Hand-over after my visit to a crane-boom and trailer-frame works.

They send long blanks out for cutting and want to cut them in-house. They need an open, large-format fiber laser cutting machine. I expect 40 orders a year from such works.

**Work**
- Cut every edge of a 2,500 x 13,000 mm plate, which an overhead crane lowers from above.
- Carry 20 t of plate, evenly spread.
- Travel at 140 m/min both along and across the plate, with 1.5 g between cuts.
- Position within 0.05 mm per metre and repeat within 0.05 mm.
- One person clears the slag after a shift, without the crane.

**Place**
- 18.5 x 9 m of floor, including room for clearing slag, and 2.8 m of height.
- The floor is 350 mm of concrete, up to 15 mm out of level.
- Machine mass below 14 t without plate.
- Sparks, metal dust and knocks are normal. The customer screens the bay as a laser area and supplies the light curtain.

**What it connects to**
- The 12 kW source, chiller and fume fan stand apart.
- The fiber is 13 mm thick and may not bend tighter than 200 mm. Its plug is 38 mm across.
- The cutting head weighs 8 kg and has four screw holes, 100 x 78 mm apart.
- The fume fan draws 5,000 m³/h through a hose that fits a 345 mm spigot.
- Supply: three-phase 380 V, 15 kW without the source, chiller and fan.
- Emergency stop to IEC 60204-1, category 1.

**Price and our shop**
The works cost should stay near 100,000 euros, without the units that stand apart. We build fabricated steel machinery. Our brake folds at most 1,250 mm, and our furnace and grinder take 4.2 m.

# The design

**1. Keep 20 t still and move the head**

A plate that travels under a fixed head needs at least 26 m of floor, and so does a second, exchangeable table. We have 18.5 m. The plate therefore lies on one fixed table, and a gantry runs over it. Travel is 13,460 x 2,780 mm. At the rear end the gantry stands 180 mm clear of the plate, so the crane can lower it straight onto the table.

**2. A bed made of 4 m lengths**

Each side beam is four S355 box sections, 304.8 x 406.4 x 12.7 mm. Each is 4 m long over its flanges, to suit furnace and grinder. Six M16 bolts and two dowels hold a joint. Iron castings would damp better, but bought castings and their patterns work against the price.

The heavier gantry side weighs about 360 kg. Midway between feet 2,115 mm apart, it bends the beam by 3,500 N x 2,115³ / (48 x 210,000 x 4.0 x 10⁸) = 0.01 mm. Rail and rack seats are welded on, then ground in line after stress relief.

Eight feet a side stand on two M24 studs each, with 18 mm of adjustment down and 29 mm up. Four M20 anchors a foot lead the drive force into the floor.

**3. A table that does not touch the rails**

Hot, knocked plate must not shift the guides. The table stands on its own feet, 22 mm from the beams. Its seven modules are 1,955 mm long, and one that lies wholly under the plate carries 196 kN x 1,955 / 13,000 = 29.5 kN. The cross duct takes 81 % of that: 23.9 kN x 2.51 m / 8 = 7.5 kN m, or 32 MPa in a 203.2 x 4.76 mm tube, 36 MPa without its windowed wall. Its wall gives the dampers' M6 screws nearly five threads. The combs reach about 53 MPa at the slot next to the root of their 746 mm overhang.

Slats drop into 161 lines, 85 mm apart. They are consumables, so the machine ships with 18 lines, and the customer cuts the rest on it.

**4. Drive both ends of the gantry**

I estimate 0.52 t for the gantry and 0.11 t for its carriage. One drive at one side would put (520 x 1.60 + 107 x 2.99) x 14.7 = 16.9 kN m of twist on blocks 460 mm apart, a couple of 37 kN. Two drives avoid this.

A 13.5 m ball screw would whip below 100 rev/min. Linear motors need magnets along both sides and break the price. Helical racks remain.

- **Speed:** a 35-tooth pinion moves 233.3 mm a turn. Through 5:1, 140 m/min needs 3,000 rev/min from the motor.
- **Force along the bed:** with the rotors' inertia, about 0.87 t x 14.7 = 12.8 kN. Two 4.4 kW servos peak at 18.3 kN. With the carriage at one end, that side needs 7.1 kN of its 9.15 kN.
- **Guides:** the rack's pitch line is 78 mm from the rail, and at peak the teeth also push the pinion away with 9.15 x 0.386 = 3.5 kN, 730 mm from the far block. The near size 35 block takes up to 9.15 x 78 / 460 + 3.5 x 730 / 460 = 7.1 kN sideways.
- **Structure:** a box arm, a bulkhead and two cheeks hold each drive. I estimate 0.1 mm of give along the rack at peak, still to be tested.
- **Across:** a 1.3 kW servo peaks at 2.97 kN; about 0.13 t needs 1.9 kN.
- **Vertical:** a 750 W servo with brake and a 20 x 10 screw give 1,350 N. The slide weighs about 170 N.

**5. A light crossbeam with its seats built in**

The outer walls alone weigh 68 kg in aluminium and 199 kg in steel. A 6061 extrusion, 240 x 215 mm over a 312 mm wide foot, also brings the rail pads, shoulders and stop bosses in one length. One die serves 40 beams a year.

On its outer walls alone it sags 0.24 mm under the carriage, which the height control follows. At 1.5 g the carriage bows it sideways by about 0.3 mm, so 1.5 g is for moves between cuts and not for fine contours.

**6. Draw fume only under the head**

5,000 m³/h over the whole plate gives 0.04 m/s. Over one 1,955 mm zone it gives 0.28 m/s. Each module therefore has a cross duct with ten 65 x 110 mm windows and a sliding damper moved by an air cylinder. The table's side members are the main ducts. Air runs through the two at 1.39 / (2 x 0.0375) = 19 m/s. The zones have no partitions.

**7. Take slag out sideways**

Eighteen carts roll out between the legs, nine a side. The legs and the beams' feet leave room for eight carts 990 mm wide, four of 650 mm and six of 490 mm. They cover 2 x 6.73 m x 1.19 m = 16.0 m², or 49 % of the area under the plate; seven a side of 650 and 490 mm would cover only 31 %. Legs rule out full cover, and the rear 1.0 m has no carts, so the rest must be swept.

**8. Fit the fiber under the crossbeam**

The gantry's end cover, at 1,075 mm, passes over the rollers under the long cable chain's upper run, so the bend's radius is (1,075 - 614.9) / 2 = 230 mm at most. The fiber, 12 mm inside the chain's middle, needs 212 mm at least. I take 225 mm, which gives the fiber 213 mm. Four rollers carry the run. At mid-travel 3.6 m hang free, which the chain's supplier must confirm. A short arch over the carriage serves the head and stays within the height.

**9. Cover the guides with sheet**

Bellows over 13 m on both sides cost more than fixed covers with a 56 mm slot for the gantry's neck. Dust can enter the slot. The outer covers are 4.76 mm thick because people step on them. An 800 N step at the free edge should bend one by 4 to 7.5 mm, with 9.5 mm to the moving saddle.

**10. Stop before the buffers**

Six stop stations and the light curtain act on one safety relay. The drives brake first, and torque goes off after 0.5 s. Along the bed a stop takes 2.333² / (2 x 21) = 0.13 m, with 155 mm from switch to buffer. Across, it takes about 120 mm of 126 mm, which leaves 6 mm, or 2.6 ms, for switch and amplifier to react. Their delay and the buffer's capacity have to be worked out; the gap may have to grow.

**Making**

- Frame tubes: sawn from stock sections, with milled windows where air passes.
- Plates, combs and slats: laser- or plasma-cut S235 and S355, with no forming tools at 40 machines a year.
- Covers, trays and cabinet: mostly 1.9 mm DC01, laser-cut and folded. The longest fold is 1,199 mm, and the plenum's front is split in three.
- Gantry seats: welded, stress-relieved, then ground on both faces.
- Carriage plates: milled 6061; both vertical rail seats are cut in one set-up.
- Bought: guides, racks, reducers, servos, ball screw, head, chains, cylinders, castors and electrical units.

**Assembly and service**

1. Set anchors and base plates; lower, join and level the beams.
2. Fit rails, racks and most rail covers.
3. Bolt the table modules together; add plenum and outlet.
4. Put the gantry seats on their blocks. Two bolts draw each motor plate into mesh.
5. Fit the last rail covers, end covers, shields, slats and chain tray.
6. Fit crossbeam and carriage, then the long chain, the bellows and the gantry's covers.
7. Fit vertical axis and head, the hood with its two chains, and the cabinet; lay the fiber last.
8. Roll in the carts and test the stop circuit.

Slats and shields lift out by hand. The hood's back comes off for the cross drive and gas valves.

**Check**

- Plate 2,500 x 13,000 mm, loaded from above: met; 140 mm spare at each side, 166 mm at the front end and 294 mm at the rear.
- 20 t: met in the frame with all 161 slat lines filled, at 53 MPa of S355's 355 MPa; with the 18 supplied, to be tested. A sideways knock on the unanchored feet is to be tested; if it closes the 22 mm gap, they need anchors.
- 140 m/min: met on both axes, with no speed in reserve. 1.5 g: met in force, 12.8 of 18.3 kN and 1.9 of 2.97 kN; the servos' torque curves on 380 V must show it up to 3,000 rev/min, and motor heating is to be tested.
- Positioning and repeatability: to be tested. Rack error, reducer play and the 0.04 mm drawn between the teeth have yet to be summed.
- Slag by one person: missed in part; 51 % of the area needs sweeping. Pulling effort is to be tested. Before release, sloping sheets must lead the rest of the slag into the carts, from the rear 1.0 m too. Their sizes, slope and mass have to be worked out, and the model doesn't have them yet.
- Floor: met, 16.4 x 7.8 m of 18.5 x 9 m with carts out. Height: met, 2.47 m of 2.8 m.
- Floor 15 mm out of level: met; all feet adjust by at least 18 mm. Anchors go 230 mm into 350 mm of concrete.
- Sparks, dust and knocks: open. The guide blocks have wipers and scrapers, but the 56 mm slot needs a spark-proof seal, which isn't in the model yet.
- Mass: not surely met; an estimated 13.4 t with a full table is only 4 % under 14 t, so the pieces must be weighed. The machine ships at an estimated 12.0 t, and the customer's 286 further slats of 4.8 kg add 1.4 t. All 322 slats and the table's side and cross ducts are of 4.76 mm steel. In 6.35 mm they would weigh 322 x 1.6 kg + 44.7 m x 9.2 kg = 0.93 t more, and 14.3 t would miss the limit by 0.3 t. Thinner slats burn away sooner. The sloping sheets must stay within the 0.6 t left, to be weighed; laid flat in 1.9 mm sheet they take 0.51 x 32.5 m² x 15 kg = 0.25 t.
- Fiber: met; it bends to 200 mm at the tightest, and the lowest opening on its way, 42 mm, passes the 38 mm plug.
- Head: met; its four holes, 100 x 78 mm apart, fit the slide.
- Fume: the 345 mm spigot is met; capture is to be tested, and the zones' missing partitions designed.
- Supply: met at rated load, with 10.9 kW of motors and 0.3 kW at 24 V of the 15 kW. Short peaks at full speed, 12.8 kN x 2.33 m/s = 30 kW, are twice that and are to be tested. The buyer has yet to say whether the supply bears them; if not, the amplifiers need a capacitor bank.
- Category 1 stop: designed in, to be tested.
- Cost: not costed; the parts list must be priced against 100,000 euros. Fabricated beams, racks, sheet rail covers and the single table serve it.

design.py (build123d, millimetres) builds the pieces and their assembly, and ends with product, the parts list, where each made piece names the folder of its shop programs. Its other words: bodies: what moves as one, the first standing still; joins: how the copies of a body hold; joints: a tree, each at 0 in the pose drawn; loose: taken away before the rest moves; couples: gears, screws, belts and cables; cables: drawn only; order: each copy with the way it comes from, and how far; show: about six seconds of the product at work; stands: false if it is held, hung or bolted down; mounted: what a wall, door or bench holds; slings: cloth or cord fast to two bodies; carries: the load of its use; yearly: how many are made in a year; spec: the ratings, loads, sizes and flows of such a product; drives: what moves each axis; tools: tool points with their payload; unit: two parts of one bought reducer or screw; tolerances: datums, sizes and fits that matter, by piece. Part 1 of 6:

FILE: design.py
"""Open dual-drive fiber laser cutter, 2,500 x 13,000 mm: x across the bed, y along it, z up."""

import math
from contextlib import contextmanager

from build123d import *


# Stock
SHEET, STOUT, THICK, HEAVY, PLATE, SLAB, TUBE_WALL = 1.9, 3.04, 4.76, 6.35, 12.7, 19.05, 3
CLEAR = {3: 3.4, 4: 4.5, 5: 5.5, 6: 6.6, 8: 9, 10: 11, 12: 13.5, 16: 17.5, 20: 22}  # clearance holes
SINK = {5: (10, 5.5), 6: (11, 6.5), 8: (15, 9), 10: (18, 11)}  # counterbores: diameter, depth
CAP_HEAD = {3: (5.5, 2.5), 4: (7, 3), 5: (8.5, 4), 6: (10, 5), 8: (13, 6), 10: (16, 8), 12: (18, 10), 16: (24, 14)}  # ISO 4762: head, key
BUTTON_HEAD = {4: (7.6, 2.2, 2.5), 5: (9.5, 2.75, 3), 6: (10.5, 3.3, 4), 8: (14, 4.4, 5)}  # ISO 7380: head, height, key
NUTS = {4: (7, 3.2), 6: (10, 5.2), 8: (13, 6.8), 10: (16, 8.4), 16: (24, 14.8), 20: (30, 18), 24: (36, 21.5)}  # ISO 4032: flats, height
THIN_NUT, WELD_NUT, CLINCH_NUT = (16, 5), (17, 8), (8.7, 2, 6.4, 0.9)  # ISO 4035 M10; DIN 929 M10; self-clinching M5: body and shank
WASHERS, WASHER_T = {8: (21, 8.4), 10: (25, 10.5)}, 4  # DIN 7349
EARTH_LUG = (12, 1, 13, 26.5, 6.7)  # M6 ring terminal: ring, thickness, where its sleeve starts and ends, sleeve
PILOT, LEAD_IN, ACCESS = 3.3, 0.5, 11  # hole for a 4.2 tapping screw; chamfer of a bore; hole that passes a screw's head

# Bed
LENGTH, GRID_TOP = 16400, 870
SECTION, SECTIONS, BEAM_START = 4000, 4, 200
BEAM_W, BEAM_H, BEAM_WALL, BEAM_IN, BEAM_TOP = 304.8, 406.4, 12.7, 1480, 754
BEAM_X, BEAM_OUT, BEAM_BOTTOM = BEAM_IN + BEAM_W / 2, BEAM_IN + BEAM_W, BEAM_TOP - BEAM_H
FLANGE_T, FLANGE_EAR, FLANGE_NOTCH = 18.5, 46, (-114, 90)
FLANGE_BOLTS = [(-133, BEAM_H / 2 + 24), (122, BEAM_H / 2 + 24), *[(x, -BEAM_H / 2 - 24) for x in (-125, -40, 40, 125)]]
FLANGE_DOWELS = [(x, -BEAM_H / 2 - 24) for x in (-82, 82)]
BEAM_L = SECTION - 2 * FLANGE_T
SEAT_L, SEAT_GAP = 2000, 2
RAIL_BAR, RAIL_SEAT_H, RAIL_BAR_IN = (57.15, 31.75), 28, 22
RACK_BAR, RACK_SEAT_H, RACK_BAR_IN = (31.75, 53.975), 50, 4
Y_RAIL_X, Y_RAIL_L, Y_RAILS, Y_RAIL_START = 1675, 3600, 4, 1560  # 165 beyond each end of the travel, to brake in
Y_RACK_X, Y_RACK_L, Y_RACKS, Y_RACK_START = 1597, 2000, 7, 1325  # pitch line
Y_RAIL_Z, Y_RACK_Z = BEAM_TOP + RAIL_SEAT_H, BEAM_TOP + RACK_SEAT_H
Y_STOP, Y_STOP_BOLTS, Y_STOP_GRIP, Y_STOP_GAP, Y_STOP_AXIS = (32, 200, 80), (90, 170), 47, 30, 61
BUFFER_D, BUFFER_L = 40, 40
SWITCH, SWITCH_HOLES, SWITCH_GRIP, SWITCH_EYE = (14, 52, 30), 20, 9.5, 27  # inductive: body; hole pitch and grip; from its holes to the spot that senses
SWITCH_GAP, TRIP, Y_TRIP, SWITCH_POST, DOG, DOG_SCREWS = 4, 4, 10, (12.7, 50.8, 108), (25.4, 31.75), (-7, 7)  # air gap; how far past the travel they trip
COVER_L, COVER_DROP, COVER_SCREW_Z, COVER_SCREWS, COVER_LIP = 1000, 174, 712, (-250, 250), 12
OUTER_COVER_T = THICK  # bears a step at its free edge
SLOT_IN, SLOT_OUT = 1532, 1588  # the gantry's neck runs between the two rail covers
END_POST_Y, END_POST_Z, END_POST_L = 1030, 760, 150

# Feet
FOOT_X, FOOT_YS = 1680, [1400, *[3060 + 2115 * k for k in range(7)]]
BASE, BASE_Z, ANCHOR_PITCH, ANCHOR_TOP = 320, 70, 250, 170
ANCHOR_DEPTH = 230  # bonded into the foundation where the plates have been set out; drawn only above the floor
SOLE, SOLE_Z, CHEEK_Y, CHEEK_TOP, STUD_L = (203.2, 200), 150, 75, (-150, 100), 150
STUD_XS, SOLE_SLOT = (-65, 65), (42, 26)  # two studs set a beam's height and roll, and their slots its gauge

# Blue end covers
CAP_Z, CAP_H, CAP_SLANT, CAP_LEDGE, CAP_BEVEL, CAP_LAP = 315, 580, 135, 195, 30, 25
OUTER_BAR, INNER_BAR, PANEL_BAR = 31.75, 19.05, (25.4, 290)  # welded to the beams for panels and cabinet
CAP_IN, CAP_OUT = BEAM_IN - INNER_BAR - SHEET, BEAM_OUT + OUTER_BAR + SHEET
OUTER_PANEL_L, OUTER_PANEL_H, REAR_PANEL_L, FRONT_PANEL_L, TRIM = 1000, 494, 1810, 610, (15.875, 6.35)
PANEL_SCREW_ZS, OUTER_BAR_YS, REAR_BAR_YS, FRONT_BAR_YS = (420, 660), (330, 900), (330, 1000, 1700), (330, 540)

# Chain tray on the left beam
TRAY_X, TRAY_Z, TRAY_W, TRAY_H, TRAY_L, TRAYS, TRAY_START, TRAY_CORNER = -1795, 610, 315, 140, 1000, 12, 1000, 100
STRINGER, STRINGER_WALL, STRINGER_L, STRINGER_XS, TRAY_SCREWS = 31.75, 5, 3880, (-1825, -2094), (-250, 250)
BRACKET, BRACKET_L, BRACKET_START, BRACKET_PITCH = 50.8, 330, 1560, 2000
POST, POST_XS, POST_TOP, RUNG_Z, ROLLER_D = 25.4, (-1822, -2062), 1060, 712, 40
FRAME_YS, FRAME_FOOT = [8300 + 1520 * k for k in range(4)], (304, 100)
TRAY_PORT, TRAY_PORT_Y = (190, 260), 8560  # the cables run under the tray, between its stringers
SERVICE_BOX, SERVICE_Y, SERVICE_Z = (203.2, 203.2), 9370, 315
SERVICE_X, SERVICE_H = STRINGER_XS[1] - THICK / 2 + SERVICE_BOX[0] / 2, TRAY_Z - STRINGER - SERVICE_Z
SERVICE_PORTS = dict(zip(("oxygen", "nitrogen", "water in", "fiber", "water out", "air"), [(x, y) for y in (-60, 60) for x in (-60, 0, 60)]))
SIGNAL_PORTS, SIGNAL_SOCKET = {"laser": (-10, 0), "chiller and fan": (30, 0), "light curtain": (70, 0)}, (24, 20, 12)  # socket: flats, height, thread
FIBER_D, FIBER_BEND, FIBER_HOLE, FIBER_ENTRY, FIBER_SCREWS = 13, 200, 44, (70, 50, 16), (-28, 28)  # every opening on its way passes its plug, 38 across

# Cabinet and console
CAB_X, CAB_Y, CAB_Z, CAB_H, CAB_D, BAY, CAB_LIP = SHEET - CAP_OUT, 13000, 270, 475, 265, 1170, 43
CAB_BAR_YS, MOUNT, DOOR_D, DOOR_GAP = (-510, 510), (1100, 384), 15, 8
MULLION, GASKET, HOOK, HOOK_YS, HOOK_EARTH = (30, 20), (8, 20, 20), (38, 45, 14), (-300, 300), (17, 28)  # gasket: inset, width, free height
LOCK_YS, LOCK_Z, LOCK_TAB, TAB_SCREWS, VENT, VENT_AT = (-470, 470), 375, (44, 91), [(y, 65) for y in (-11, 11)], 170, (390, 165)
DOOR_SCREW_YS, DOOR_SCREW_Z, EARTH_TAB, EARTH_TAB_AT = (-510, 510), CAB_H - LOCK_Z, (30, 40, 25), (-180, 20)  # tab: width, height, hole
FAN, FAN_AT, MAIN_SWITCH_AT, CAB_PORT = 150, (-135, 102), (-205, 250), (-130, 324, 200, 34)
ENTRY, ENTRY_SCREWS = (220, 70, 12), [(x, z) for x in (-100, 100) for z in (-25, 25)]  # cable entry frame
GLANDS = {32: (36, 35, 10, 21), 20: (24, 26, 14, 13)}  # cable gland and hose fitting: flats, height, thread, bore
GLAND, GLAND_NUT, CAB_INLET, MAINS_INLET, RESISTOR_OUTLET = 32, (41, 7), (-60, 250), (-135, 250), (-114, 45)
RESISTOR, RESISTOR_PLATE, RESISTOR_PITCH = (80, 300, 70), (190, 360), 104  # in the open air beyond the cabinet's far end
# Electrical units: width, height, depth, and each copy's bay, y and z on its mounting plate
DEVICES = {"Y servo drive": (110, 250, 200, [(0, -410, 0), (0, -280, 0)]), "X servo drive": (90, 200, 180, [(0, -160, 0)]), "Z servo drive": (60, 170, 170, [(0, -65, 0)]),
           "Y breaker": (45, 97, 95, [(0, 0, 0), (0, 50, 0)]), "X breaker": (45, 97, 95, [(0, 100, 0)]), "Z breaker": (45, 97, 95, [(0, 150, 0)]),
           "Line filter": (70, 200, 90, [(0, 220, 0)]), "Contactor": (55, 90, 100, [(0, 295, 0), (0, 360, 0)]),
           "Breaker": (54, 90, 75, [(0, 425, 0)]), "Control breaker": (36, 90, 75, [(0, 477, 0)]), "Power supply": (65, 130, 130, [(1, -430, 50)]),
           "Safety relay": (45, 100, 115, [(1, -340, 50)]), "Bus coupler": (110, 100, 70, [(1, -220, 50)]), "Fuse module": (42, 90, 110, [(1, 35, 50)]),
           "Height controller": (120, 180, 50, [(1, 130, 30)]), "Industrial PC": (220, 180, 90, [(1, 340, 30)]),
           "Terminal row": (300, 50, 50, [(1, -280, -130)])}
DEVICE_EAR, DEVICE_EAR_T = 8, 5
BOARD, BOARD_AT, BOARD_HOLES, STANDOFF = (100, 70, 1.6), (-50, 50), [(x, y) for x in (-45, 45) for y in (-30, 30)], 10
ARM, ARM_X, ARM_Y0, ARM_Y1, ARM_TOP, ARM_BEND = 50.8, -1995, 15170, 16010, 1300, 155
ARM_FOOT, ARM_FOOT_Y, ARM_FOOT_BOLTS, ARM_PORT_Y = (120, 110, 9.53), 15402, [(x, y) for x in (-45, 45) for y in (-35, 35)], 15000
OUTRIGGER_Y, OUTRIGGER_TOP = 15372, 690  # carries the arm from the left beam
DESK, DESK_BACK, DESK_TONGUE = (560, 280), 55, (240, 280)
DESK_BAR_L, GROMMET, STATION, STATION_HOLES = 520, (35, 26, 42, 37.5, 2.2), (68, 53, 2.5), (20, 27)  # grommet: hole, bore, flange, lip and their height; stop station: side, height, floor
SCREEN, SCREEN_Z, VESA, KEYBOARD, KEYBOARD_AT, STOP_AT = (550, 45, 305), 167, 100, (400, 140, 18), (-50, 140), (220, 150)
RESET_AT, RESET, RESET_NUT = (175, 88), (30, 11, 22, 40), (27, 6)  # button: bezel, its height, barrel, its length
# Further stop stations: on the right beam, inside the left rear cover, and on the front of each gantry end cover
STATION_SEAT, BEAM_STOP_YS, BEAM_STOP_Z, REAR_STOP_AT, GANTRY_STOP_AT = (76.2, 76.2, 9.53), (2400, 9000), 640, (600, 760), (160, 1200)

# Table
TABLE_Y, MODULE, MODULES = 2010, 1955, 7
DUCT, DUCT_WALL, DUCT_X, FRAME_TOP = 203.2, THICK, 1356, 693  # the frame's side members carry the fumes, outside the cutting width
DUCT_FLANGE_T, DUCT_FLANGE_H, DUCT_BOLTS = 9.53, 290, [(x, z) for x in (-60, 60) for z in (-124, 124)]
DUCT_Z, DUCT_L, SPAN = FRAME_TOP - DUCT / 2, MODULE - 2 * DUCT_FLANGE_T, 2 * DUCT_X - DUCT
CROSS_AT, CROSS_PORT = 850, (186, 174)
GIRDER, GIRDER_AT = (101.6, 152.4), 1520
WINDOW, WINDOWS, WINDOW_PITCH = (65, 110), 10, 160
DAMPER, DAMPER_STROKE, DAMPER_GAP, DAMPER_EAR = (1800, 170), 80, 0.3, 60
DAMPER_GUIDES = [(x, z) for x in (-680, 0, 680) for z in (-71, 71)]
CYLINDER_X, CYLINDER_Y, TABLE_EARTH_X = 1014, 34, -1100
CYLINDER_L, CYLINDER_CAP, CYLINDER_NOSE, CYLINDER_NUT, ROD_REACH, ROD_THREAD = 64 + DAMPER_STROKE, 17, 22, (32, 11), 50 + DAMPER_STROKE, 22  # ISO 6432, 25 bore
LEG, LEG_Z, TABLE_FOOT_D = 101.6, 110, 100
COMB_T, COMB_XS, COMB_Z, COMB_TOP = 9.53, (-1245, -625, -15, 15, 625, 1245), 740, 850
SLAT_T, SLAT_L, SLAT_H, SLAT_PITCH, SLAT_SEAT, SLAT_PLAY, TOOTH = THICK, 1440, 95, 85, 35, 0.8, (40, 10)
SLAT_SLOTS = (0, 9, 19, 29, 39, 48, 55, 62, 72, 82, 92, 102, 112, 122, 131, 141, 150, 160)  # the slots that hold a slat
SHIELD_L, SHIELD_HALF = 580, ((35, 45), (70, 0), (160, 0))
GIRDER_SHIELD, SHIELD_PIN, SHIELD_PIN_HOLE, SHIELD_HOLE = (22, 70), (12.7, 76), 12.8, 14  # half widths of its top and its eaves
END_BAR, END_BAR_TOP, APRON_H, PIN_XS, PIN_D, PIN_H, PIN_CHAMFER = (76.2, 127), 862, 480, (420, 840, 1260), 50, 42, 10
PIN_TOE = (63.5, 95, 35)  # width, length, and how far it stands before its pin
BIN_L, BIN_H, BIN_Z, BIN_GAP, BIN_TRAVEL = 1190, 160, 80, 10, 2200  # slag carts, which roll out between the legs
BINS = {"Wide bin": (990, (4172, 6127, 8082, 10093)), "Middle bin": (650, (12100, 14160)), "Narrow bin": (490, (11015, 12970, 14925))}
PULL_BAR, PULL_RISE, PULL_BEND, PULL_GAP, PULL_GRIP_L = (340, 450), 20, 80, 35, 200  # level and rising length; degrees; radius; from the cart to the bend
PLENUM_Y, PLENUM_Z, PLENUM_HALF, CENTRE_PANEL = 1810, 205, 1456, 900  # three panels, for the brake's length
OUTLET, OUTLET_Z, OUTLET_CORNER, OUTLET_L, OUTLET_FACETS, COLLAR_D, COLLAR_L = (690, 360), 410, 45, 230, 16, 345, 200

# Gantry: y from the crossbeam's centre
GANTRY_Y, Y_TRAVEL, X_TRAVEL, Z_TRAVEL, FOCUS_TRAVEL = 15510, 13460, 2780, 300, 12
# Profile rails: width, height, waist, hole pitch, screw, hole, counterbore and its depth; blocks: height, gap, width, length, steel length, hole pitches, thread depth
RAILS = {35: (34, 29, 25, 80, 8, 9, 14, 12), 25: (23, 22, 16.6, 60, 6, 7, 11, 9), 20: (20, 17.5, 14.6, 60, 5, 6, 9.5, 8.5)}
BLOCKS = {35: (55, 7.5, 70, 112.4, 80, 50, 50, 12), 25: (40, 5.5, 48, 84, 58, 35, 35, 8), 20: (30, 4.6, 44, 77.5, 50.5, 32, 36, 6)}
RACK, RACK_PITCH, RACK_HOLE, GEAR_MODULE, TOOTH_PITCH, TEETH, BACKLASH = 24, 125, 14, 2, 20 / 3, 35, 0.04  # module 2 helical rack, 19.53 degrees
FOOT_CHAMFER = 1  # on rails and racks: it clears the corner of their seat
PINION_R, HELIX = TEETH * TOOTH_PITCH / (2 * math.pi), math.acos(math.pi * GEAR_MODULE / TOOTH_PITCH)
REDUCTION, LEAD, SERVO_FLANGE, RETAINER_T = 5, 10, 14, 4
FELT_TEETH, FELT_W, FELT_BORE, FELT_DROP = 18, 20, 12, 22  # drop: from the axle's seat to the wheel's middle
FELT_REACH = FELT_TEETH * TOOTH_PITCH / (2 * math.pi)
PINION_W, COLLAR, SHAFT_SHORT, KEY_WIDTHS, KEY = 26, (6, 14), 0.5, {"Y": 12, "X": 10}, (8, 5, 25)  # collar: step, length; DIN 6885 keys: height, depth in the shaft, length
# Servos: flange, length, pilot, bolt circle, screw, shaft, shaft length
SERVOS = {"Y": (180, 185, 114.3, 200, 12, 35, 79), "X": (130, 175, 110, 145, 8, 22, 58), "Z": (80, 160, 70, 90, 6, 19, 35)}
# Reducers: body, length, pilot, bolt circle, screw, shaft; their plates: across and along the rack, slots, slot screw
REDUCERS = {"Y": (142, 150, 130, 165, 10, 40), "X": (115, 125, 110, 130, 8, 32)}
MOTOR_PLATES, MOTOR_PLATE_T, MESH_SHIFT, PINION_PORT = {"Y": (190, 250, 60, 108, 10), "X": (150, 196, 45, 83, 8)}, 18, 6, 96
LUG, LUG_GAP, LUG_BOLTS, LUG_PULLS = (16, 110, 18), 3, (-44, 44), (-20, 20)
PULL_DEPTHS = {"Y": 22, "X": 20}  # the mesh bolts' holes stop short of the pilot's bore
SADDLE, SADDLE_X, SADDLE_Y, Y_BLOCK_YS, Y_FELT_Y = (177.8, 590, 18.7), 1540, -20, (-230, 230), -270
SADDLE_Z = Y_RAIL_Z + BLOCKS[35][0]
NECK, NECK_YS, Y_PINION_X, Y_PINION_Y = (31.75, 19.05), (-470, 275), Y_RACK_X - PINION_R, -520
SLOT_GUARD, SLOT_GUARD_Y, OIL_HOLE = (48, 95), -690, (1581, -376)
WELD_SLOT, WELD_SLOT_YS = (18, 60), (-280, -170, -50, 50, 150, 235)  # the deck is slot-welded to the neck
DECK_Z = SADDLE_Z + SADDLE[2] + NECK[1]
DECK_TOP, DECK_SPINE, RIB = DECK_Z + PLATE, (1510, 1638), (170, 160, 30)
# A box arm from the pedestal, a bulkhead and two cheeks carry each Y drive
DRIVE_ARM, DRIVE_ARM_X, BULKHEAD_Y, GUSSET_T = (88.9, 127), 1586, -355, 9.53
DRIVE_CHEEK_XS, DRIVE_CHEEK, CHEEK_NOTCH = (1450, 1699), (335, 130, 40), (72, 24)  # cheek: length, length at full height, toe
MOTOR_BOX, MOTOR_BOX_X, MOTOR_BOX_TOP, LOUVRES = (330, 360), 1605, 1265, (90, 8, 20, 13)  # louvres: length, width, pitch, count
BOX_SLOT, BOX_SLOT_XS = (24, 25), (-133, -45, 45)  # for the cables: width, and what stays above them
PEDESTAL, PEDESTAL_X, SEAT_CAP, SEAT_BOLT_XS, SEAT_BOLT_Y = 203.2, 1630, (254, 316, 18.7), (-45, 90), 138
PUMP, PUMP_X = (58, 130, 200), 1738
CROSSBEAM, CROSSBEAM_Z, CROSSBEAM_WALL, CROSSBEAM_WEB, CROSSBEAM_TUBE = (4096, 240, 215), 1085, 7, 4.5, 70
CROSSBEAM_FOOT, PAD, PAD_W, PAD_BOSS, BACK_HOLE = (156, 14), 5, 40, 17, (25, 220, 95)  # back holes: diameter, pitch, height
X_RAIL_L, X_RAIL_Y, X_RAIL_Z, X_RACK_L, X_RACKS, X_RACK_Y = 3960, 45, 57, 500, 7, -123  # the front rail guides its bellows up to their feet
BELLOWS, BELLOWS_GAP, BELLOWS_END = (60, 42, 15, 155), 4, 1990  # on the front rail: width, height, depth and number of folds, each 2 to 22 long
BELLOWS_WALL, BELLOWS_FRAME, BELLOWS_EARS, BELLOWS_FOOT, BELLOWS_FOOT_YS = 1.5, 15, (-46, 46), (22, 44, 8), (14, 32)
X_PAD_Z = CROSSBEAM_Z + CROSSBEAM[2] + PAD
X_PINION_Y, FRONT_FACE = X_RACK_Y - PINION_R, CROSSBEAM[1] / 2 + PAD + BLOCKS[25][0]
X_STOP, X_STOP_Y, X_STOP_AXIS, X_STOP_BOLTS, X_STOP_GRIP, X_STOP_TOPS = (100, 50.8, 76.2), -22, 55, [(x, y) for x in (48, 84) for y in (-11, 11)], 43, (14, 15)
X_STOP_BOSS, X_DOG_L, X_DOG_SCREWS = (40, 24), 152.4, (-50, 50)  # the dog covers its switch all the way to the buffer
X_STOP_GAP, X_DOG_Y, GUARD, GUARD_Y, GUARD_SCREW_XS = 130, -10, (96, 92, 57, 26), -175, (-62, 62)  # the gap is to brake in; pinion guard: width, length, depth, ears
STRIP, STRIP_Y, STRIP_WALL = (3660, 212, 36), 52, 3
X_TRAY, X_TRAY_Y, X_TRAY_Z, X_TRAY_SCREWS = (1200, 110, 57), -280, 1283, (-400, 400)
TRAY_ARM_W, TRAY_ARM_ZS = 50, (135, 170)
END_COVER, END_COVER_Y, END_COVER_Z, END_COVER_LIPS = (480, 350), 10, 1075, (240, 45)
END_SCREWS = [(y, z) for y in (-108, 108) for z in (12, 203)]
CHAIN_ARM_T, CHAIN_ARM_Y, CHAIN_ARM_Z, CHAIN_ARM_BOLTS = 9.53, -560, 1145, [(x, z) for x in (-1975, -1920, -1865) for z in (1190, 1255)]
CHAIN_ARM_W, CHAIN_ARM_H, CHAIN_ARM_NOTCH = 250, 134, (67, 180)  # wider than the chain, for the chain's foot
CHAIN_ARM_KNEE, CHAIN_ARM_DROP = 360, CHAIN_ARM_Z - END_COVER_Z  # it slopes down to a shelf that passes over the rollers as high as the end cover does
# Cable chains: width, height, bend radius, link pitch, length of the carried run and of the other run; they reach to the buffers
CHAINS = {"Y": (200, 70, 225, 91, 6941, 221),
          "Z": (90, 50, 270, 56, 263, 275),
          "X": (90, 50, 208, 56, X_TRAVEL // 2 + 136, 176)}
CHAIN_WALL, CHAIN_EAR, CHAIN_LINK, CHAIN_LIFT, Y_CHAIN_X = 4, 16, 40, 3, -1940
CHAIN_FOOT_L, CHAIN_FOOT_T, CHAIN_FOOT_BOLTS = 80, 7, (26, 112)  # under the Y chain's moving end
RISER, RISER_BOLTS = (130, 55, -58, -115), [(x, y) for x in (-38, 38) for y in (-82, -104)]  # under the Z chain: height, and y of its front, web and heel
LID_T = STOUT  # the hood's lid carries the riser and the Z chain
LID_PORT, LID_PORT_AT = (170, 56), (44, -6)  # under the riser
CHAIN_PORTS = {"X": 82, "Z": 82}  # width of the opening behind a chain's end flange
Y_TIER, X_TIER, Z_TIER = 12, 9, 12  # the cables lie in tiers, this far from a chain's middle
CLIMB_YS, CLIMB_Z, RAMP_BEND = (-480, -360), 1224, 5000  # where they climb from the Y chain's moving end, and how high; their radius where its run starts to rise

# Carriage: x from its centre
CARRIAGE_X, CARRIAGE_W, CARRIAGE_BACK, CARRIAGE_T, X_BLOCK_XS = -X_TRAVEL / 2, 280, -338, 20, (-108, 108)
TOP_PLATE_Z = X_PAD_Z + BLOCKS[25][0]
FRONT_Z, FRONT_H, LAND, LAND_H, FRONT_BOLT_XS = 1040, 720, (50, 82), 30, (-110, -25, 25, 110)
FLOOR_Y = FRONT_FACE + CARRIAGE_T
Z_RAIL_X, Z_RAIL_L, Z_RAIL_Z, Z_BLOCK_ZS = 66, 560, 1380, (1450, 1610)
SCREW_D, SCREW_RISE, JOURNAL = 20, 28, 15
SCREW_Y, SLIDE_Y = FLOOR_Y + SCREW_RISE, FLOOR_Y + LAND_H + BLOCKS[20][0]
HOUSING, HOUSING_ZS, HOUSING_BOLT, HOUSING_SINK, STOP_RING = (86, 54, 24), (1260, 1658), 34, 16, (34, 22, 14)
BEARING_D, INNER_RING, BEARING_PAIR, SPACER, CAP_BOLT = 32, 20.4, 18, (31.8, 26, 6.5), 18  # 7002 and 6002
NIP = 0.3  # the thrust pair stands this far out of its housing, so that the cap clamps it
NUT, NUT_PCD, NUT_BRACKET, NUT_Z, NUT_BOLTS = (36, 42, 58, 10, 44), 47, (76, 24, 40), 1625, [(x, z) for x in (-29, 29) for z in (-30, -10)]
Z_PLATE, Z_PLATE_Y, Z_PLATE_BOLTS, COUPLING = (220, 130, 20), 129, (-95, -62, 62, 95), (40, 56, 1708)
SLIDE, SLIDE_Z, SLIDE_SINK, DOG_X, DOG_Z, SLIDE_EARTH = (250, 18, 390), 1290, 7, 110, 1545, (-104, 1480)
HEAD_Z, HEAD_AXIS, HEAD_BOLTS, HEAD_EAR = 1379, 75.5, [(x, z) for x in (-50, 50) for z in (-39, 39)], 12
SENSOR_DROP, NOZZLE_DROP, NOZZLE_H, LENS_CELL, LENS_D, LENS_T = 160, 208, 20, (55.8, 40), 37, 14
MAST_W, MAST_Z, MAST_BOLTS, AMPLIFIER, AMPLIFIER_AT = 110, 1640, [(x, 1660) for x in (-25, 25)], (36, 70, 30), (104, 1380)
VALVES, VALVES_Y, X_FELT_X, X_OIL_HOLE = (200, 56, 90), -300, 112, (85, -70)
SPATTER_GUARD, SPATTER_SCREW_XS = (77, 60), (-100, 100)  # depth and lip
HOOD, HOOD_Z, HOOD_STEP, HOOD_SCREW_XS, VEE = (524, 164), 1345, (-90, 1420), (-100, 100), (180, 210, 12, 1460)  # vee: half width, height, slot, tip
HOOD_TOP, HOOD_SCREW_Y = FRONT_Z + FRONT_H + Z_PLATE[2], Z_PLATE_Y + 14
HOOD_RETURN, HOOD_FOOT, HOOD_BACK_Z, HOOD_NUTS = 30, (80, 40), 1368, [(x, z) for x in (-247, 247) for z in (1400, 1745)]
Z_COVER_FRONT, Z_COVER_SPLIT, Z_COVER_ZS, Z_COVER_SCREWS = 450, 290, (1230, 1950), (1290, 1490, 1710)
HEAD_OPTICS, HEAD_PORTS, HEAD_PORT_X = ((-98, 5), (90, 12), (138, 4)), (-110, 20, 150), 58  # lower window, collimator, upper window; gas, water in, water out

# Sizes that follow from those above
BAY_YS = [CAB_Y + SHEET + BAY * (k + 0.5) for k in range(2)]
ARM_Z, MOUNT_X = CAB_Z + CAB_H + ARM_FOOT[2] + ARM / 2, CAB_X - SHEET - HEAVY
ROLLER_L, END_PANEL_W = POST_XS[0] - POST_XS[1] - POST, PLENUM_HALF - SHEET - CENTRE_PANEL / 2
RESISTOR_AT = (CAB_X + RESISTOR_OUTLET[0], OUTRIGGER_Y + ARM / 2, OUTRIGGER_TOP - RESISTOR_PLATE[1] / 2)
Y_SWITCH_X, Y_SWITCH_Z = SADDLE_X + SADDLE[0] + SWITCH_GAP + SWITCH[0], Y_RAIL_Z + Y_STOP_AXIS
X_SWITCH_X = X_TRAVEL / 2 + X_DOG_L / 2 + TRIP + SWITCH_EYE
OUTPUT_REACH = {"Y": DECK_TOP + MOTOR_PLATE_T - Y_RACK_Z + 1, "X": TOP_PLATE_Z + CARRIAGE_T + MOTOR_PLATE_T - X_PAD_Z + 1}
X_STOP_X, OPTICAL_Y = X_TRAVEL / 2 + CARRIAGE_W / 2 + X_STOP_GAP + BUFFER_L, SLIDE_Y + SLIDE[1] + HEAD_AXIS
Z_CHAIN_Y, RISER_Y = OPTICAL_Y - CHAINS["Z"][2], OPTICAL_Y - 2 * CHAINS["Z"][2]  # the chain ends in line with the fiber socket
SCREW_TOP, SCREW_BOTTOM = HOUSING_ZS[1] + HOUSING[2] + NIP - BEARING_PAIR, HOUSING_ZS[0] - 8
Y_CHAIN_BEND = (Y_CHAIN_X, GANTRY_Y + CHAIN_ARM_Y - CHAINS["Y"][4], TRAY_Z + SHEET + CHAIN_LIFT + CHAINS["Y"][1] / 2 + CHAINS["Y"][2])
X_CHAIN_BEND = (CARRIAGE_X + HOOD[0] / 2 + CHAINS["X"][4], GANTRY_Y + X_TRAY_Y, X_TRAY_Z + SHEET + CHAIN_LIFT + CHAINS["X"][1] / 2 + CHAINS["X"][2])
Z_CHAIN_BEND = (CARRIAGE_X, GANTRY_Y + Z_CHAIN_Y, HOOD_TOP + LID_T + RISER[0] + CHAINS["Z"][4])
Y_CHAIN_TOP, X_CHAIN_TOP = Y_CHAIN_BEND[2] + CHAINS["Y"][2], X_CHAIN_BEND[2] + CHAINS["X"][2]
Y_CHAIN_LOW, X_CHAIN_LOW = Y_CHAIN_BEND[2] - CHAINS["Y"][2], X_CHAIN_BEND[2] - CHAINS["X"][2]
Y_CHAIN_END, X_CHAIN_END, Z_CHAIN_END = Y_CHAIN_BEND[1] + CHAINS["Y"][5], X_CHAIN_BEND[0] - CHAINS["X"][5], Z_CHAIN_BEND[2] - CHAINS["Z"][5]
ROLLER_TOP, CHAIN_SHELF_Z = Y_CHAIN_TOP - CHAINS["Y"][1] / 2, CHAIN_ARM_Z - CHAIN_ARM_DROP + CHAIN_ARM_T  # the Y chain's upper run lies on these
ROLLER_Z, Y_CHAIN_RISE = ROLLER_TOP - ROLLER_D / 2, CHAIN_SHELF_Z - ROLLER_TOP

C, LO, HI = Align.CENTER, Align.MIN, Align.MAX
ON, UNDER, CUT = (C, C, LO), (C, C, HI), Mode.SUBTRACT
UP, DOWN, RIGHT, LEFT, FAR, NEAR = (0, 0, 1), (0, 0, -1), (1, 0, 0), (-1, 0, 0), (0, 1, 0), (0, -1, 0)
SIDES = (-1, 1)


# Features that many pieces share

def facing(point, way):
    """A place at the point whose z axis looks that way."""
    return Plane(point, z_dir=way).location


def row(count, pitch):
    """Evenly spaced values about zero."""
    return [(k - (count - 1) / 2) * pitch for k in range(count)]


def corners(a, b=None):
    return [(i * a, j * (a if b is None else b)) for i in SIDES for j in SIDES]


def on_circle(pcd):
    """Four holes on a bolt circle, at the corners of a square flange."""
    return corners(pcd / 2 / math.sqrt(2))


def block(xs, ys, zs, mode=Mode.ADD):
    with Locations((min(xs), min(ys), min(zs))):
        Box(*(abs(b - a) for a, b in (xs, ys, zs)), align=(LO, LO, LO), mode=mode)


def boss(d, length, way, points, mode=Mode.ADD):
    with Locations(*[facing(p, way) for p in points]):
        Cylinder(d / 2, length, align=ON, mode=mode)


def drill(d, depth, way, points):
    boss(d, depth, way, points, CUT)


def counterbore(size, depth, way, points, sink=None):
    drill(CLEAR[size], depth, way, points)
    drill(SINK[size][0], sink or SINK[size][1], way, points)


def seat_bore(d, depth, z):
    """A bore down the z axis from that height, with a lead-in."""
    drill(d, depth, DOWN, [(0, 0, z)])
    with Locations((0, 0, z)):
        Cone(d / 2, d / 2 + LEAD_IN, LEAD_IN, align=UNDER, mode=CUT)


def box_section(w, h, wall, length, plane=Plane.XY):
    """A length of hollow steel section, w along the plane's x, from the plane along its normal."""
    with BuildSketch(plane) as section:
        RectangleRounded(w, h, 2 * wall)
        RectangleRounded(w - 2 * wall, h - 2 * wall, wall, mode=CUT)
    extrude(section.sketch, length)


def flat(outline, t, plane=Plane.XY):
    """A plate with straight edges."""
    with BuildSketch(plane) as shape:
        Polygon(*outline, align=None)
    extrude(shape.sketch, t, dir=plane.z_dir)


def folded(points, t, length, plane):
    """Bent sheet: the points follow one face, and the metal lies to their left. Thick plate takes a wider inner radius."""
    face, radius = [Vector(p) for p in points], t if t <= THICK else 1.5 * t
    ways = [(b - a).normalized() for a, b in zip(face, face[1:])]
    lefts = [Vector(-w.Y, w.X) for w in (ways[0], *ways, ways[-1])]
    back = [p + (a + b) * (t / (1 + a.dot(b))) for p, a, b in zip(face, lefts, lefts[1:])]
    with BuildSketch(plane) as section:
        Polygon(*face, *back[::-1], align=None)
        for p, q, a, b in zip(face[1:-1], back[1:-1], ways, ways[1:]):
            outer, inner = (p, q) if a.cross(b).Z > 0 else (q, p)
            fillet(section.vertices().sort_by_distance(inner)[0], radius)
            fillet(section.vertices().sort_by_distance(outer)[0], radius + t)
    extrude(section.sketch, length, dir=plane.z_dir)


def lip(start, end, out, up, leg, t, angle=90):
    """A flange on a sheet's edge: start and end lie on its outer face, where the bend begins."""
    start, end, out, a = Vector(start), Vector(end), Vector(out), math.radians(angle)
    along, back = out.cross(Vector(up)), 2 * t * math.tan(a / 2)
    origin = start if (end - start).dot(along) > 0 else end
    folded([(-1, 0), (back, 0), (back + leg * math.cos(a), leg * math.sin(a))], t, (end - start).length, Plane(origin, out, along))


def pan(length, width, legs, t):
    """A sheet on z = 0 with lips turned up at +x, +y, -x and -y."""
    x, y = length / 2 - 2 * t, width / 2 - 2 * t
    Box(2 * x, 2 * y, t, align=ON)
    ring = [(x, -y, 0), (x, y, 0), (-x, y, 0), (-x, -y, 0), (x, -y, 0)]
    for start, end, out, leg in zip(ring, ring[1:], (RIGHT, FAR, LEFT, NEAR), legs):
        lip(start, end, out, UP, leg, t)


def window(w, h, r, depth, plane, points=((0, 0),)):
    """Openings with round corners, cut from the plane along its normal."""
    with BuildSketch(plane) as openings:
        with Locations(*points):
            RectangleRounded(w, h, r) if 2 * r < min(w, h) else SlotOverall(max(w, h), min(w, h), rotation=90 * (h > w))
    extrude(openings.sketch, depth, dir=plane.z_dir, mode=CUT)


def across(y):
    """The plane square to y with x and z as its own axes; its normal points to -y."""
    return Plane.XZ.offset(-y)


def lengthwise(x):
    """The plane square to x with y and z as its own axes; its normal points to +x."""
    return Plane.YZ.offset(x)


# Side beams

def make_side_beam():
    spots = [(y + s, COVER_SCREW_Z - BEAM_TOP + BEAM_H / 2) for y in row(SECTION // COVER_L, COVER_L) for s in COVER_SCREWS]
    with BuildPart() as beam:
        box_section(BEAM_W, BEAM_H, BEAM_WALL, BEAM_L, across(BEAM_L / 2))
        for side in SIDES:
            drill(6, BEAM_WALL, (-side, 0, 0), [(side * BEAM_W / 2, y, z) for y, z in spots])
    return beam.part


def make_beam_flange():
    with BuildPart() as flange:
        window_w, window_h = BEAM_W - 80, BEAM_H - 80
        block((-BEAM_W / 2, BEAM_W / 2), (0, FLANGE_T), (-BEAM_H / 2 - FLANGE_EAR, BEAM_H / 2 + FLANGE_EAR))
        block(FLANGE_NOTCH, (0, FLANGE_T), (BEAM_H / 2 - 2, BEAM_H), CUT)
        window(window_w, window_h, 40, FLANGE_T, across(FLANGE_T))
        drill(CLEAR[16], FLANGE_T, FAR, [(x, 0, z) for x, z in FLANGE_BOLTS])
        drill(12, FLANGE_T, FAR, [(x, 0, z) for x, z in FLANGE_DOWELS])
    return flange.part


def seat_bar(bar, seat_h, inner, shoulder, screw, hole_x, pitch):
    """A bar with a ground seat, a shoulder to lay a rail or rack against, and a row of tapped holes."""
    half = (SEAT_L - SEAT_GAP) / 2
    with BuildPart() as seat:
        block((inner, inner + bar[0]), (-half, half), (0, bar[1]))
        block((inner, shoulder), (-half, half), (seat_h, bar[1]), CUT)
        drill(screw, 18, DOWN, [(hole_x, y, seat_h) for y in row(SEAT_L // pitch, pitch)])
    return seat.part


def make_rail_seat():
    return seat_bar(RAIL_BAR, RAIL_SEAT_H, -RAIL_BAR_IN, RAILS[35][0] / 2, 8, 0, RAILS[35][3])


def make_rack_seat():
    return seat_bar(RACK_BAR, RACK_SEAT_H, RACK_BAR_IN, RACK - GEAR_MODULE, 6, RACK_HOLE, RACK_PITCH)


def make_foot_cheek():
    height, half = BEAM_BOTTOM - SOLE_Z - SLAB, SOLE[0] / 2 - 8
    with BuildPart() as cheek:
        flat([(-half, 0), (half, 0), (half, height), (CHEEK_TOP[0], height), (CHEEK_TOP[0], height - 30)], PLATE, across(PLATE / 2))
    return cheek.part


def make_foot_sole():
    with BuildPart() as sole:
        Box(*SOLE, SLAB, align=ON)
        window(*SOLE_SLOT, SOLE_SLOT[1] / 2, SLAB, Plane.XY, [(x, 0) for x in STUD_XS])
    return sole.part


def make_base_plate():
    with BuildPart() as plate:
        Box(BASE, BASE, SLAB, align=ON)
        drill(CLEAR[20], SLAB, DOWN, [(x, y, SLAB) for x, y in corners(ANCHOR_PITCH / 2)])
        drill(24, SLAB, DOWN, [(x, 0, SLAB) for x in STUD_XS])
    return plate.part


def make_y_stop():
    """Its face, at y = 0, carries the buffer."""
    w, length, h = Y_STOP
    with BuildPart() as stop:
        block((-w / 2, w / 2), (-length, 0), (0, h))
        counterbore(8, h, DOWN, [(0, -y, h) for y in Y_STOP_BOLTS], sink=h - Y_STOP_GRIP)
        drill(8, 26, NEAR, [(0, 0, Y_STOP_AXIS)])
    return stop.part


def y_switches():
    """Where each Y switch's screws are, and the way that it points; it senses the edge of the left saddle."""
    reach, middle = SADDLE[1] / 2 + Y_TRIP + SWITCH_EYE, GANTRY_Y + SADDLE_Y
    return [(middle - Y_TRAVEL - reach, 1), (middle + reach, -1)]


def make_switch_post():
    with BuildPart() as post:
        Box(*SWITCH_POST, align=(HI, C, LO))
        drill(4, SWITCH_POST[0], LEFT, [(0, 0, Y_SWITCH_Z - BEAM_TOP + z) for z in row(2, SWITCH_HOLES)])
    return post.part


def rail_cover(points, t):
    """A skirt on the beam's wall at x = 0, and a top that reaches to the slot."""
    folded(points, t, COVER_L - 1, across((COVER_L - 1) / 2))


def make_outer_rail_cover():
    """Has no lip, since the saddle runs under it."""
    with BuildPart() as cover:
        rail_cover([(OUTER_COVER_T, -COVER_DROP), (OUTER_COVER_T, 0), (SLOT_OUT - BEAM_OUT, 0)], OUTER_COVER_T)
        drill(CLEAR[6], OUTER_COVER_T, RIGHT, [(0, y, COVER_SCREW_Z - GRID_TOP) for y in COVER_SCREWS])
    return cover.part


def make_inner_rail_cover():
    """Lifts off its loosened bolts."""
    with BuildPart() as cover:
        rail_cover([(SLOT_IN - BEAM_IN, -COVER_LIP), (SLOT_IN - BEAM_IN, 0), (-SHEET, 0), (-SHEET, -COVER_DROP)], SHEET)
        window(CLEAR[6], 2 * (COVER_SCREW_Z - GRID_TOP + COVER_DROP) + CLEAR[6], CLEAR[6] / 2, SHEET, lengthwise(-SHEET), [(y, -COVER_DROP) for y in COVER_SCREWS])
    return cover.part


def make_end_post():
    with BuildPart() as post:
        box_section(STRINGER, STRINGER, TUBE_WALL, END_POST_L)
    return post.part


def panel_bar(t):
    with BuildPart() as bar:
        Box(*PANEL_BAR, t, align=ON)
        drill(6, t, DOWN, [(0, z - sum(PANEL_SCREW_ZS) / 2, t) for z in PANEL_SCREW_ZS])
    return bar.part


def make_outer_bar():
    return panel_bar(OUTER_BAR)


def make_inner_bar():
    return panel_bar(INNER_BAR)


def make_station_seat():
    with BuildPart() as seat:
        Box(*STATION_SEAT, align=ON)
        drill(4, STATION_SEAT[2], UP, [(x, y, 0) for x, y in corners(*STATION_HOLES)])
    return seat.part


# Blue end covers: y from the machine's end, z from their lower edge

def make_nose():
    with BuildPart() as nose:
        folded([(CAP_LEDGE, CAP_H), (CAP_SLANT, CAP_H), (0, 0)], SHEET, CAP_OUT - CAP_BEVEL - CAP_IN, lengthwise(0))
    return nose.part


def inner_panel(length, bar_ys):
    slope, top, low = CAP_SLANT / CAP_H, CAP_H - SHEET, GRID_TOP - CAP_Z
    edge = SHEET * math.hypot(1, slope)
    with BuildPart() as panel:
        flat([(edge, 0), (length, 0), (length, low), (CAP_LEDGE, low), (CAP_LEDGE, top), (edge + slope * top + 3, top), (edge + slope * (top - 3), top - 3)], SHEET, lengthwise(0))
        drill(CLEAR[6], SHEET, RIGHT, [(0, y, z - CAP_Z) for y in bar_ys for z in PANEL_SCREW_ZS])
    return panel.part


def make_rear_inner_panel():
    return inner_panel(REAR_PANEL_L, REAR_BAR_YS)


def make_station_panel():
    """The left rear inner panel, which carries a stop station."""
    with BuildPart() as panel:
        add(make_rear_inner_panel())
        drill(CLEAR[4], SHEET, RIGHT, [(0, REAR_STOP_AT[0] + y, REAR_STOP_AT[1] - CAP_Z + z) for y, z in corners(*STATION_HOLES)])
    return panel.part


def make_front_inner_panel():
    return inner_panel(FRONT_PANEL_L, FRONT_BAR_YS)


def make_panel_trim():
    with BuildPart() as trim:
        Box(TRIM[0], REAR_PANEL_L - BEAM_START, TRIM[1], align=(C, LO, HI))
    return trim.part


def make_right_outer_panel():
    """Its outer face is x = 0; a bevel runs down the nose and laps behind it, and ledges lie along its top."""
    slant, out = Vector(0, CAP_SLANT, CAP_H), Vector(0, -CAP_H, CAP_SLANT).normalized()
    back, bevel = 2 * SHEET * math.tan(math.pi / 8), CAP_BEVEL - SHEET
    low = Vector(0, (CAP_BEVEL + back) / -out.Y, 0)
    high, top, crown = low + slant * (1 - 14 / CAP_H), OUTER_PANEL_H - 2 * SHEET, CAP_H - 2 * SHEET
    with BuildPart() as panel:
        flat([(low.Y, 0), (OUTER_PANEL_L, 0), (OUTER_PANEL_L, top), (CAP_LEDGE + 5, top), (CAP_LEDGE + 5, top - 2), (CAP_LEDGE, top - 2),
              (CAP_LEDGE, crown), (high.Y + 4, crown), (high.Y + 4, high.Z), (high.Y, high.Z)], SHEET, lengthwise(-SHEET))
        folded([(-1, 0), (back, 0), (back + bevel, bevel), (back + bevel, bevel + CAP_LAP)], SHEET, (high - low).length - 2, Plane(high, out, -slant))
        for start, end, z, leg in ((CAP_LEDGE + 5, OUTER_PANEL_L, top, OUTER_BAR - OUTER_COVER_T), (high.Y + 4, CAP_LEDGE, crown, CAP_BEVEL)):
            lip((0, start, z), (0, end, z), UP, LEFT, leg, SHEET)
        drill(CLEAR[6], SHEET, LEFT, [(0, y, z - CAP_Z) for y in OUTER_BAR_YS for z in PANEL_SCREW_ZS])
    return panel.part


def mirrored(piece):
    with BuildPart() as other:
        add(piece)
        mirror(about=Plane.YZ, mode=Mode.REPLACE)
    return other.part


def make_left_outer_panel():
    return mirrored(make_right_outer_panel())


# Chain tray

def make_tray():
    with BuildPart() as tray:
        folded([(-TRAY_W, 0), (0, 0), (0, TRAY_H)], SHEET, TRAY_L - 1, across((TRAY_L - 1) / 2))
        drill(CLEAR[5], SHEET, UP, [(x - TRAY_X, y, 0) for x in STRINGER_XS for y in TRAY_SCREWS])
    return tray.part


def make_end_tray():
    with BuildPart() as tray:
        add(make_tray())
        fillet(tray.edges().filter_by(Axis.Z).group_by(Axis.X)[0].sort_by(Axis.Y)[0], TRAY_CORNER)
    return tray.part


def in_tray(y):
    return (y - TRAY_START) % TRAY_L - TRAY_L / 2


def make_anchor_tray():
    """The Y chain's fixed end is bolted to it, and the cables come up through it."""
    with BuildPart() as tray:
        add(make_tray())
        drill(CLEAR[6], SHEET, UP, [(Y_CHAIN_X - TRAY_X + x, in_tray(Y_CHAIN_END + CHAIN_LINK + CHAIN_EAR / 2), 0) for x in chain_bolts("Y")])
        window(*TRAY_PORT, 15, SHEET, Plane.XY, [(Y_CHAIN_X - TRAY_X, in_tray(TRAY_PORT_Y))])
    return tray.part

def make_stringer():
    with BuildPart() as stringer:
        box_section(STRINGER, STRINGER, STRINGER_WALL, STRINGER_L, across(STRINGER_L / 2))
        drill(5, STRINGER_WALL, DOWN, [(0, y + s, STRINGER / 2) for y in row(SECTION // TRAY_L, TRAY_L) for s in TRAY_SCREWS])
        drill(5, STRINGER_WALL, UP, [(0, BRACKET_START - TRAY_START - SECTION / 2 + k * BRACKET_PITCH, -STRINGER / 2) for k in range(2)])
    return stringer.part


def make_tray_bracket():
    with BuildPart() as bracket:
        box_section(BRACKET, BRACKET, THICK, BRACKET_L, lengthwise(-BRACKET_L))
        drill(CLEAR[5], THICK, DOWN, [(x + BEAM_OUT, 0, BRACKET / 2) for x in STRINGER_XS])
        drill(ACCESS, THICK, UP, [(x + BEAM_OUT, 0, -BRACKET / 2) for x in STRINGER_XS])
    return bracket.part


def make_frame_foot():
    """Leads a roller frame's load to both stringers."""
    with BuildPart() as foot:
        Box(*FRAME_FOOT, HEAVY, align=(C, LO, LO))
    return foot.part


def frame_post(bottom):
    with BuildPart() as post:
        box_section(POST, POST, TUBE_WALL, POST_TOP - bottom)
        drill(CLEAR[8], POST, RIGHT, [(-POST / 2, 0, ROLLER_Z - bottom)])
    return post.part


def make_inner_post():
    return frame_post(TRAY_Z + SHEET + HEAVY)


def make_outer_post():
    return frame_post(RUNG_Z)


def make_rung():
    with BuildPart() as rung:
        box_section(POST, POST, TUBE_WALL, ROLLER_L, lengthwise(-ROLLER_L / 2))
    return rung.part


def make_service_box():
    with BuildPart() as box:
        box_section(*SERVICE_BOX, THICK, SERVICE_H)
    return box.part


def hose_ports():
    return [point for name, point in SERVICE_PORTS.items() if name != "fiber"]


def make_service_plate():
    x, y = SERVICE_PORTS["fiber"]
    with BuildPart() as plate:
        with BuildSketch():
            RectangleRounded(*SERVICE_BOX, 2 * THICK)
        extrude(amount=PLATE)
        drill(20, PLATE, UP, [(u, v, 0) for u, v in (*hose_ports(), *SIGNAL_PORTS.values())])
        drill(FIBER_HOLE, PLATE, UP, [(x, y, 0)])
        drill(5, PLATE, UP, [(x + u, y, 0) for u in FIBER_SCREWS])
    return plate.part


# Cabinet: x from its back, y from a bay's middle, z from its bottom

def make_drive_bay():
    with BuildPart() as shell:
        folded([(-CAB_D, CAB_LIP), (-CAB_D, 0), (0, 0), (0, CAB_H), (-CAB_D, CAB_H), (-CAB_D, CAB_H - CAB_LIP)], SHEET, BAY, across(BAY / 2))
        drill(CLEAR[6], SHEET, LEFT, [(0, y, z - CAB_Z) for y in CAB_BAR_YS for z in PANEL_SCREW_ZS])
        drill(CLEAR[5], SHEET, RIGHT, [(-CAB_D, y + u, LOCK_Z + v) for y in LOCK_YS for u, v in TAB_SCREWS])
        drill(CLEAR[5], SHEET, RIGHT, [(-CAB_D, y + u, DOOR_SCREW_Z - v) for y in DOOR_SCREW_YS for u, v in TAB_SCREWS])
    return shell.part


def make_control_bay():
    with BuildPart() as shell:
        add(make_drive_bay())
        drill(GLAND + 0.5, SHEET, DOWN, [(ARM_X - CAB_X, ARM_PORT_Y - BAY_YS[1], CAB_H)])
    return shell.part


def make_mullion():
    """Its face, x = 0, is welded behind the cabinet's lips, and the door's gasket bears on it."""
    (w, leg), length = MULLION, CAB_H - 4 * SHEET - 2
    with BuildPart() as mullion:
        folded([(leg, w), (0, w), (0, 0)], SHEET, length, Plane.XY.offset(-length / 2))
    return mullion.part


def end_wall():
    with BuildSketch(across(SHEET)) as outline:
        RectangleRounded(CAB_D, CAB_H, 2 * SHEET, align=(HI, LO))
    extrude(outline.sketch, SHEET)


def make_cabinet_end():
    with BuildPart() as wall:
        end_wall()
        drill(GLAND + 0.5, SHEET, FAR, [(RESISTOR_OUTLET[0], 0, RESISTOR_OUTLET[1])])
    return wall.part


def make_earth_tab():
    """Welded to the cabinet's floor and left bare: it earths the whole welded shell."""
    w, h, hole = EARTH_TAB
    with BuildPart() as tab:
        block(row(2, w), (0, HEAVY), (0, h))
        drill(6, HEAVY, FAR, [(0, 0, hole)])
    return tab.part


def resistor_screws():
    return [(x, y) for x in row(2, RESISTOR_PITCH) for y in row(2, RESISTOR[1] + 2 * DEVICE_EAR)]


def make_resistor_plate():
    """Hangs from the outrigger, with an air gap to the cabinet."""
    with BuildPart() as plate:
        Box(*RESISTOR_PLATE, HEAVY, align=ON)
        drill(5, HEAVY, UP, [(x, y, 0) for x, y in resistor_screws()])
    return plate.part


def grille_seat(size, depth, plane, at):
    """The cut-out and screw holes of a square filter grille."""
    window(size - 30, size - 30, 3, depth, plane, [at])
    drill(PILOT, depth, plane.z_dir, [plane.from_local_coords((at[0] + u, at[1] + v)) for u, v in corners(size / 2 - 8)])


def make_fan_wall():
    with BuildPart() as wall:
        end_wall()
        grille_seat(FAN, SHEET, across(SHEET), FAN_AT)
        window(*CAB_PORT[2:], 5, SHEET, across(SHEET), [CAB_PORT[:2]])
        drill(CLEAR[5], SHEET, FAR, [(CAB_PORT[0] + x, 0, CAB_PORT[1] + z) for x, z in ENTRY_SCREWS])
        drill(22.3, SHEET, FAR, [(MAIN_SWITCH_AT[0], 0, MAIN_SWITCH_AT[1])])
        drill(PILOT, SHEET, FAR, [(MAIN_SWITCH_AT[0] + x, 0, MAIN_SWITCH_AT[1] + z) for x, z in corners(24)])
        drill(GLAND + 0.5, SHEET, FAR, [(x, 0, z) for x, z in (CAB_INLET, MAINS_INLET)])
    return wall.part


def door(side):
    """Its face lies on z = 0, x runs along the cabinet and y up."""
    with BuildPart() as leaf:
        pan(BAY - DOOR_GAP, CAB_H - DOOR_GAP, [DOOR_D] * 4, SHEET)
        drill(14.2, SHEET, UP, [(y, z - CAB_H / 2, 0) for ys, z in ((LOCK_YS, LOCK_Z), (DOOR_SCREW_YS, DOOR_SCREW_Z)) for y in ys])
        grille_seat(VENT, SHEET, Plane.XY, (side * VENT_AT[0], VENT_AT[1] - CAB_H / 2))
    return leaf.part


def make_drive_door():
    return door(1)


def make_control_door():
    return door(-1)


def make_door_hook():
    """x from the door's inner face, y from the edge of the cabinet's lower lip, behind which it hangs. Its throat leaves the gasket unsqueezed."""
    (reach, height, finger), throat = HOOK, GASKET[2] + SHEET + 0.5
    with BuildPart() as hook:
        flat([(0, 0), (throat, 0), (throat, 6 - finger), (throat + 4, -finger), (reach, -finger), (reach, height), (0, height)], HEAVY)
        drill(6, HEAVY, UP, [(*HOOK_EARTH, 0)])
    return hook.part


def make_lock_tab():
    with BuildPart() as tab:
        block((0, HEAVY), row(2, LOCK_TAB[0]), (-20, LOCK_TAB[1] - 20))
        drill(6, HEAVY, RIGHT, [(0, 0, 0)])
        drill(5, HEAVY, RIGHT, [(0, y, z) for y, z in TAB_SCREWS])
    return tab.part


def device_screws(name):
    return [(0, s * (DEVICES[name][1] / 2 + DEVICE_EAR)) for s in SIDES]


def mounting_plate(bay):
    """Its front is x = 0."""
    spots = [(y + u, z + v) for name, (*_, copies) in DEVICES.items() for b, y, z in copies if b == bay for u, v in device_screws(name)]
    with BuildPart() as plate:
        block((0, HEAVY), row(2, MOUNT[0]), row(2, MOUNT[1]))
        drill(CLEAR[6], HEAVY, RIGHT, [(0, y, z - CAB_Z - CAB_H / 2) for y in CAB_BAR_YS for z in PANEL_SCREW_ZS])
        drill(5, HEAVY, RIGHT, [(0, y, z) for y, z in spots])
        if bay:
            drill(3, HEAVY, RIGHT, [(0, BOARD_AT[0] + y, BOARD_AT[1] + z) for y, z in BOARD_HOLES])
    return plate.part


def make_drive_plate():
    return mounting_plate(0)


def make_control_plate():
    return mounting_plate(1)


def make_output_board():
    with BuildPart() as board:
        Box(*BOARD, align=ON)
        drill(3.2, BOARD[2], UP, [(x, y, 0) for x, y in BOARD_HOLES])
    return board.part


# Console

def make_outrigger():
    with BuildPart() as tube:
        box_section(ARM, ARM, THICK, ARM / 2 - ARM_X - BEAM_OUT, lengthwise(0))
    return tube.part


def make_outrigger_post():
    with BuildPart() as post:
        box_section(ARM, ARM, THICK, CAB_Z + CAB_H - PLATE - OUTRIGGER_TOP)
    return post.part


def make_arm_seat():
    with BuildPart() as seat:
        Box(*ARM_FOOT[:2], PLATE, align=UNDER)
        drill(10, PLATE, DOWN, [(x, y, 0) for x, y in ARM_FOOT_BOLTS])
    return seat.part


def make_arm_foot():
    with BuildPart() as foot:
        Box(*ARM_FOOT, align=ON)
        drill(CLEAR[10], ARM_FOOT[2], UP, [(x, y, 0) for x, y in ARM_FOOT_BOLTS])
    return foot.part


def make_console_arm():
    with BuildPart() as arm:
        with BuildLine(Plane.YZ) as path:
            FilletPolyline((0, 0), (ARM_Y1 - ARM_Y0, 0), (ARM_Y1 - ARM_Y0, ARM_TOP - ARM_Z), radius=ARM_BEND)
        with BuildSketch(Plane.XZ):
            RectangleRounded(ARM, ARM, 2 * TUBE_WALL)
            RectangleRounded(ARM - 2 * TUBE_WALL, ARM - 2 * TUBE_WALL, TUBE_WALL, mode=CUT)
        sweep(path=path.wire())
    return arm.part


def make_desk():
    """A keyboard shelf over the arm's end, with a tongue that carries the screen (VESA 100)."""
    with BuildPart() as desk:
        block(row(2, DESK[0]), (2 * STOUT - DESK_BACK, DESK[1] - DESK_BACK), (0, STOUT))
        window(4, 8, 2, STOUT, Plane.XY, [(s * (DESK_TONGUE[0] / 2 + 2), 2 * STOUT - DESK_BACK) for s in SIDES])
        lip(*[(x, 2 * STOUT - DESK_BACK, 0) for x in row(2, DESK_TONGUE[0])], NEAR, UP, DESK_TONGUE[1], STOUT)
        drill(CLEAR[4], STOUT, FAR, [(x, -DESK_BACK, SCREEN_Z + z) for x, z in corners(VESA / 2)])
        drill(CLEAR[4], STOUT, UP, [(KEYBOARD_AT[0] + x, KEYBOARD_AT[1], 0) for x in row(2, KEYBOARD[0] - 60)])
        drill(CLEAR[4], STOUT, UP, [(STOP_AT[0] + x, STOP_AT[1] + y, 0) for x, y in corners(*STATION_HOLES)])
        drill(GROMMET[0], STOUT, UP, [(0, 0, 0)])
        drill(RESET[2] + 0.3, STOUT, UP, [(*RESET_AT, 0)])
    return desk.part


def make_desk_bar():
    with BuildPart() as bar:
        box_section(POST, POST, TUBE_WALL, DESK_BAR_L, lengthwise(-DESK_BAR_L / 2))
    return bar.part


# Table: y from the middle of a module

def make_side_duct():
    """Its port, at -x, opens into the cross duct."""
    with BuildPart() as duct:
        box_section(DUCT, DUCT, DUCT_WALL, DUCT_L, across(DUCT_L / 2))
        window(*CROSS_PORT, 12, DUCT_WALL, lengthwise(-DUCT / 2), [(CROSS_AT - MODULE / 2, 0)])
    return duct.part


def make_duct_flange():
    with BuildPart() as flange:
        block(row(2, DUCT), (0, DUCT_FLANGE_T), row(2, DUCT_FLANGE_H))
        window(DUCT - 20, DUCT - 20, 10, DUCT_FLANGE_T, across(DUCT_FLANGE_T))
        drill(CLEAR[10] + 1, DUCT_FLANGE_T, FAR, [(x, 0, z) for x, z in DUCT_BOLTS])
    return flange.part
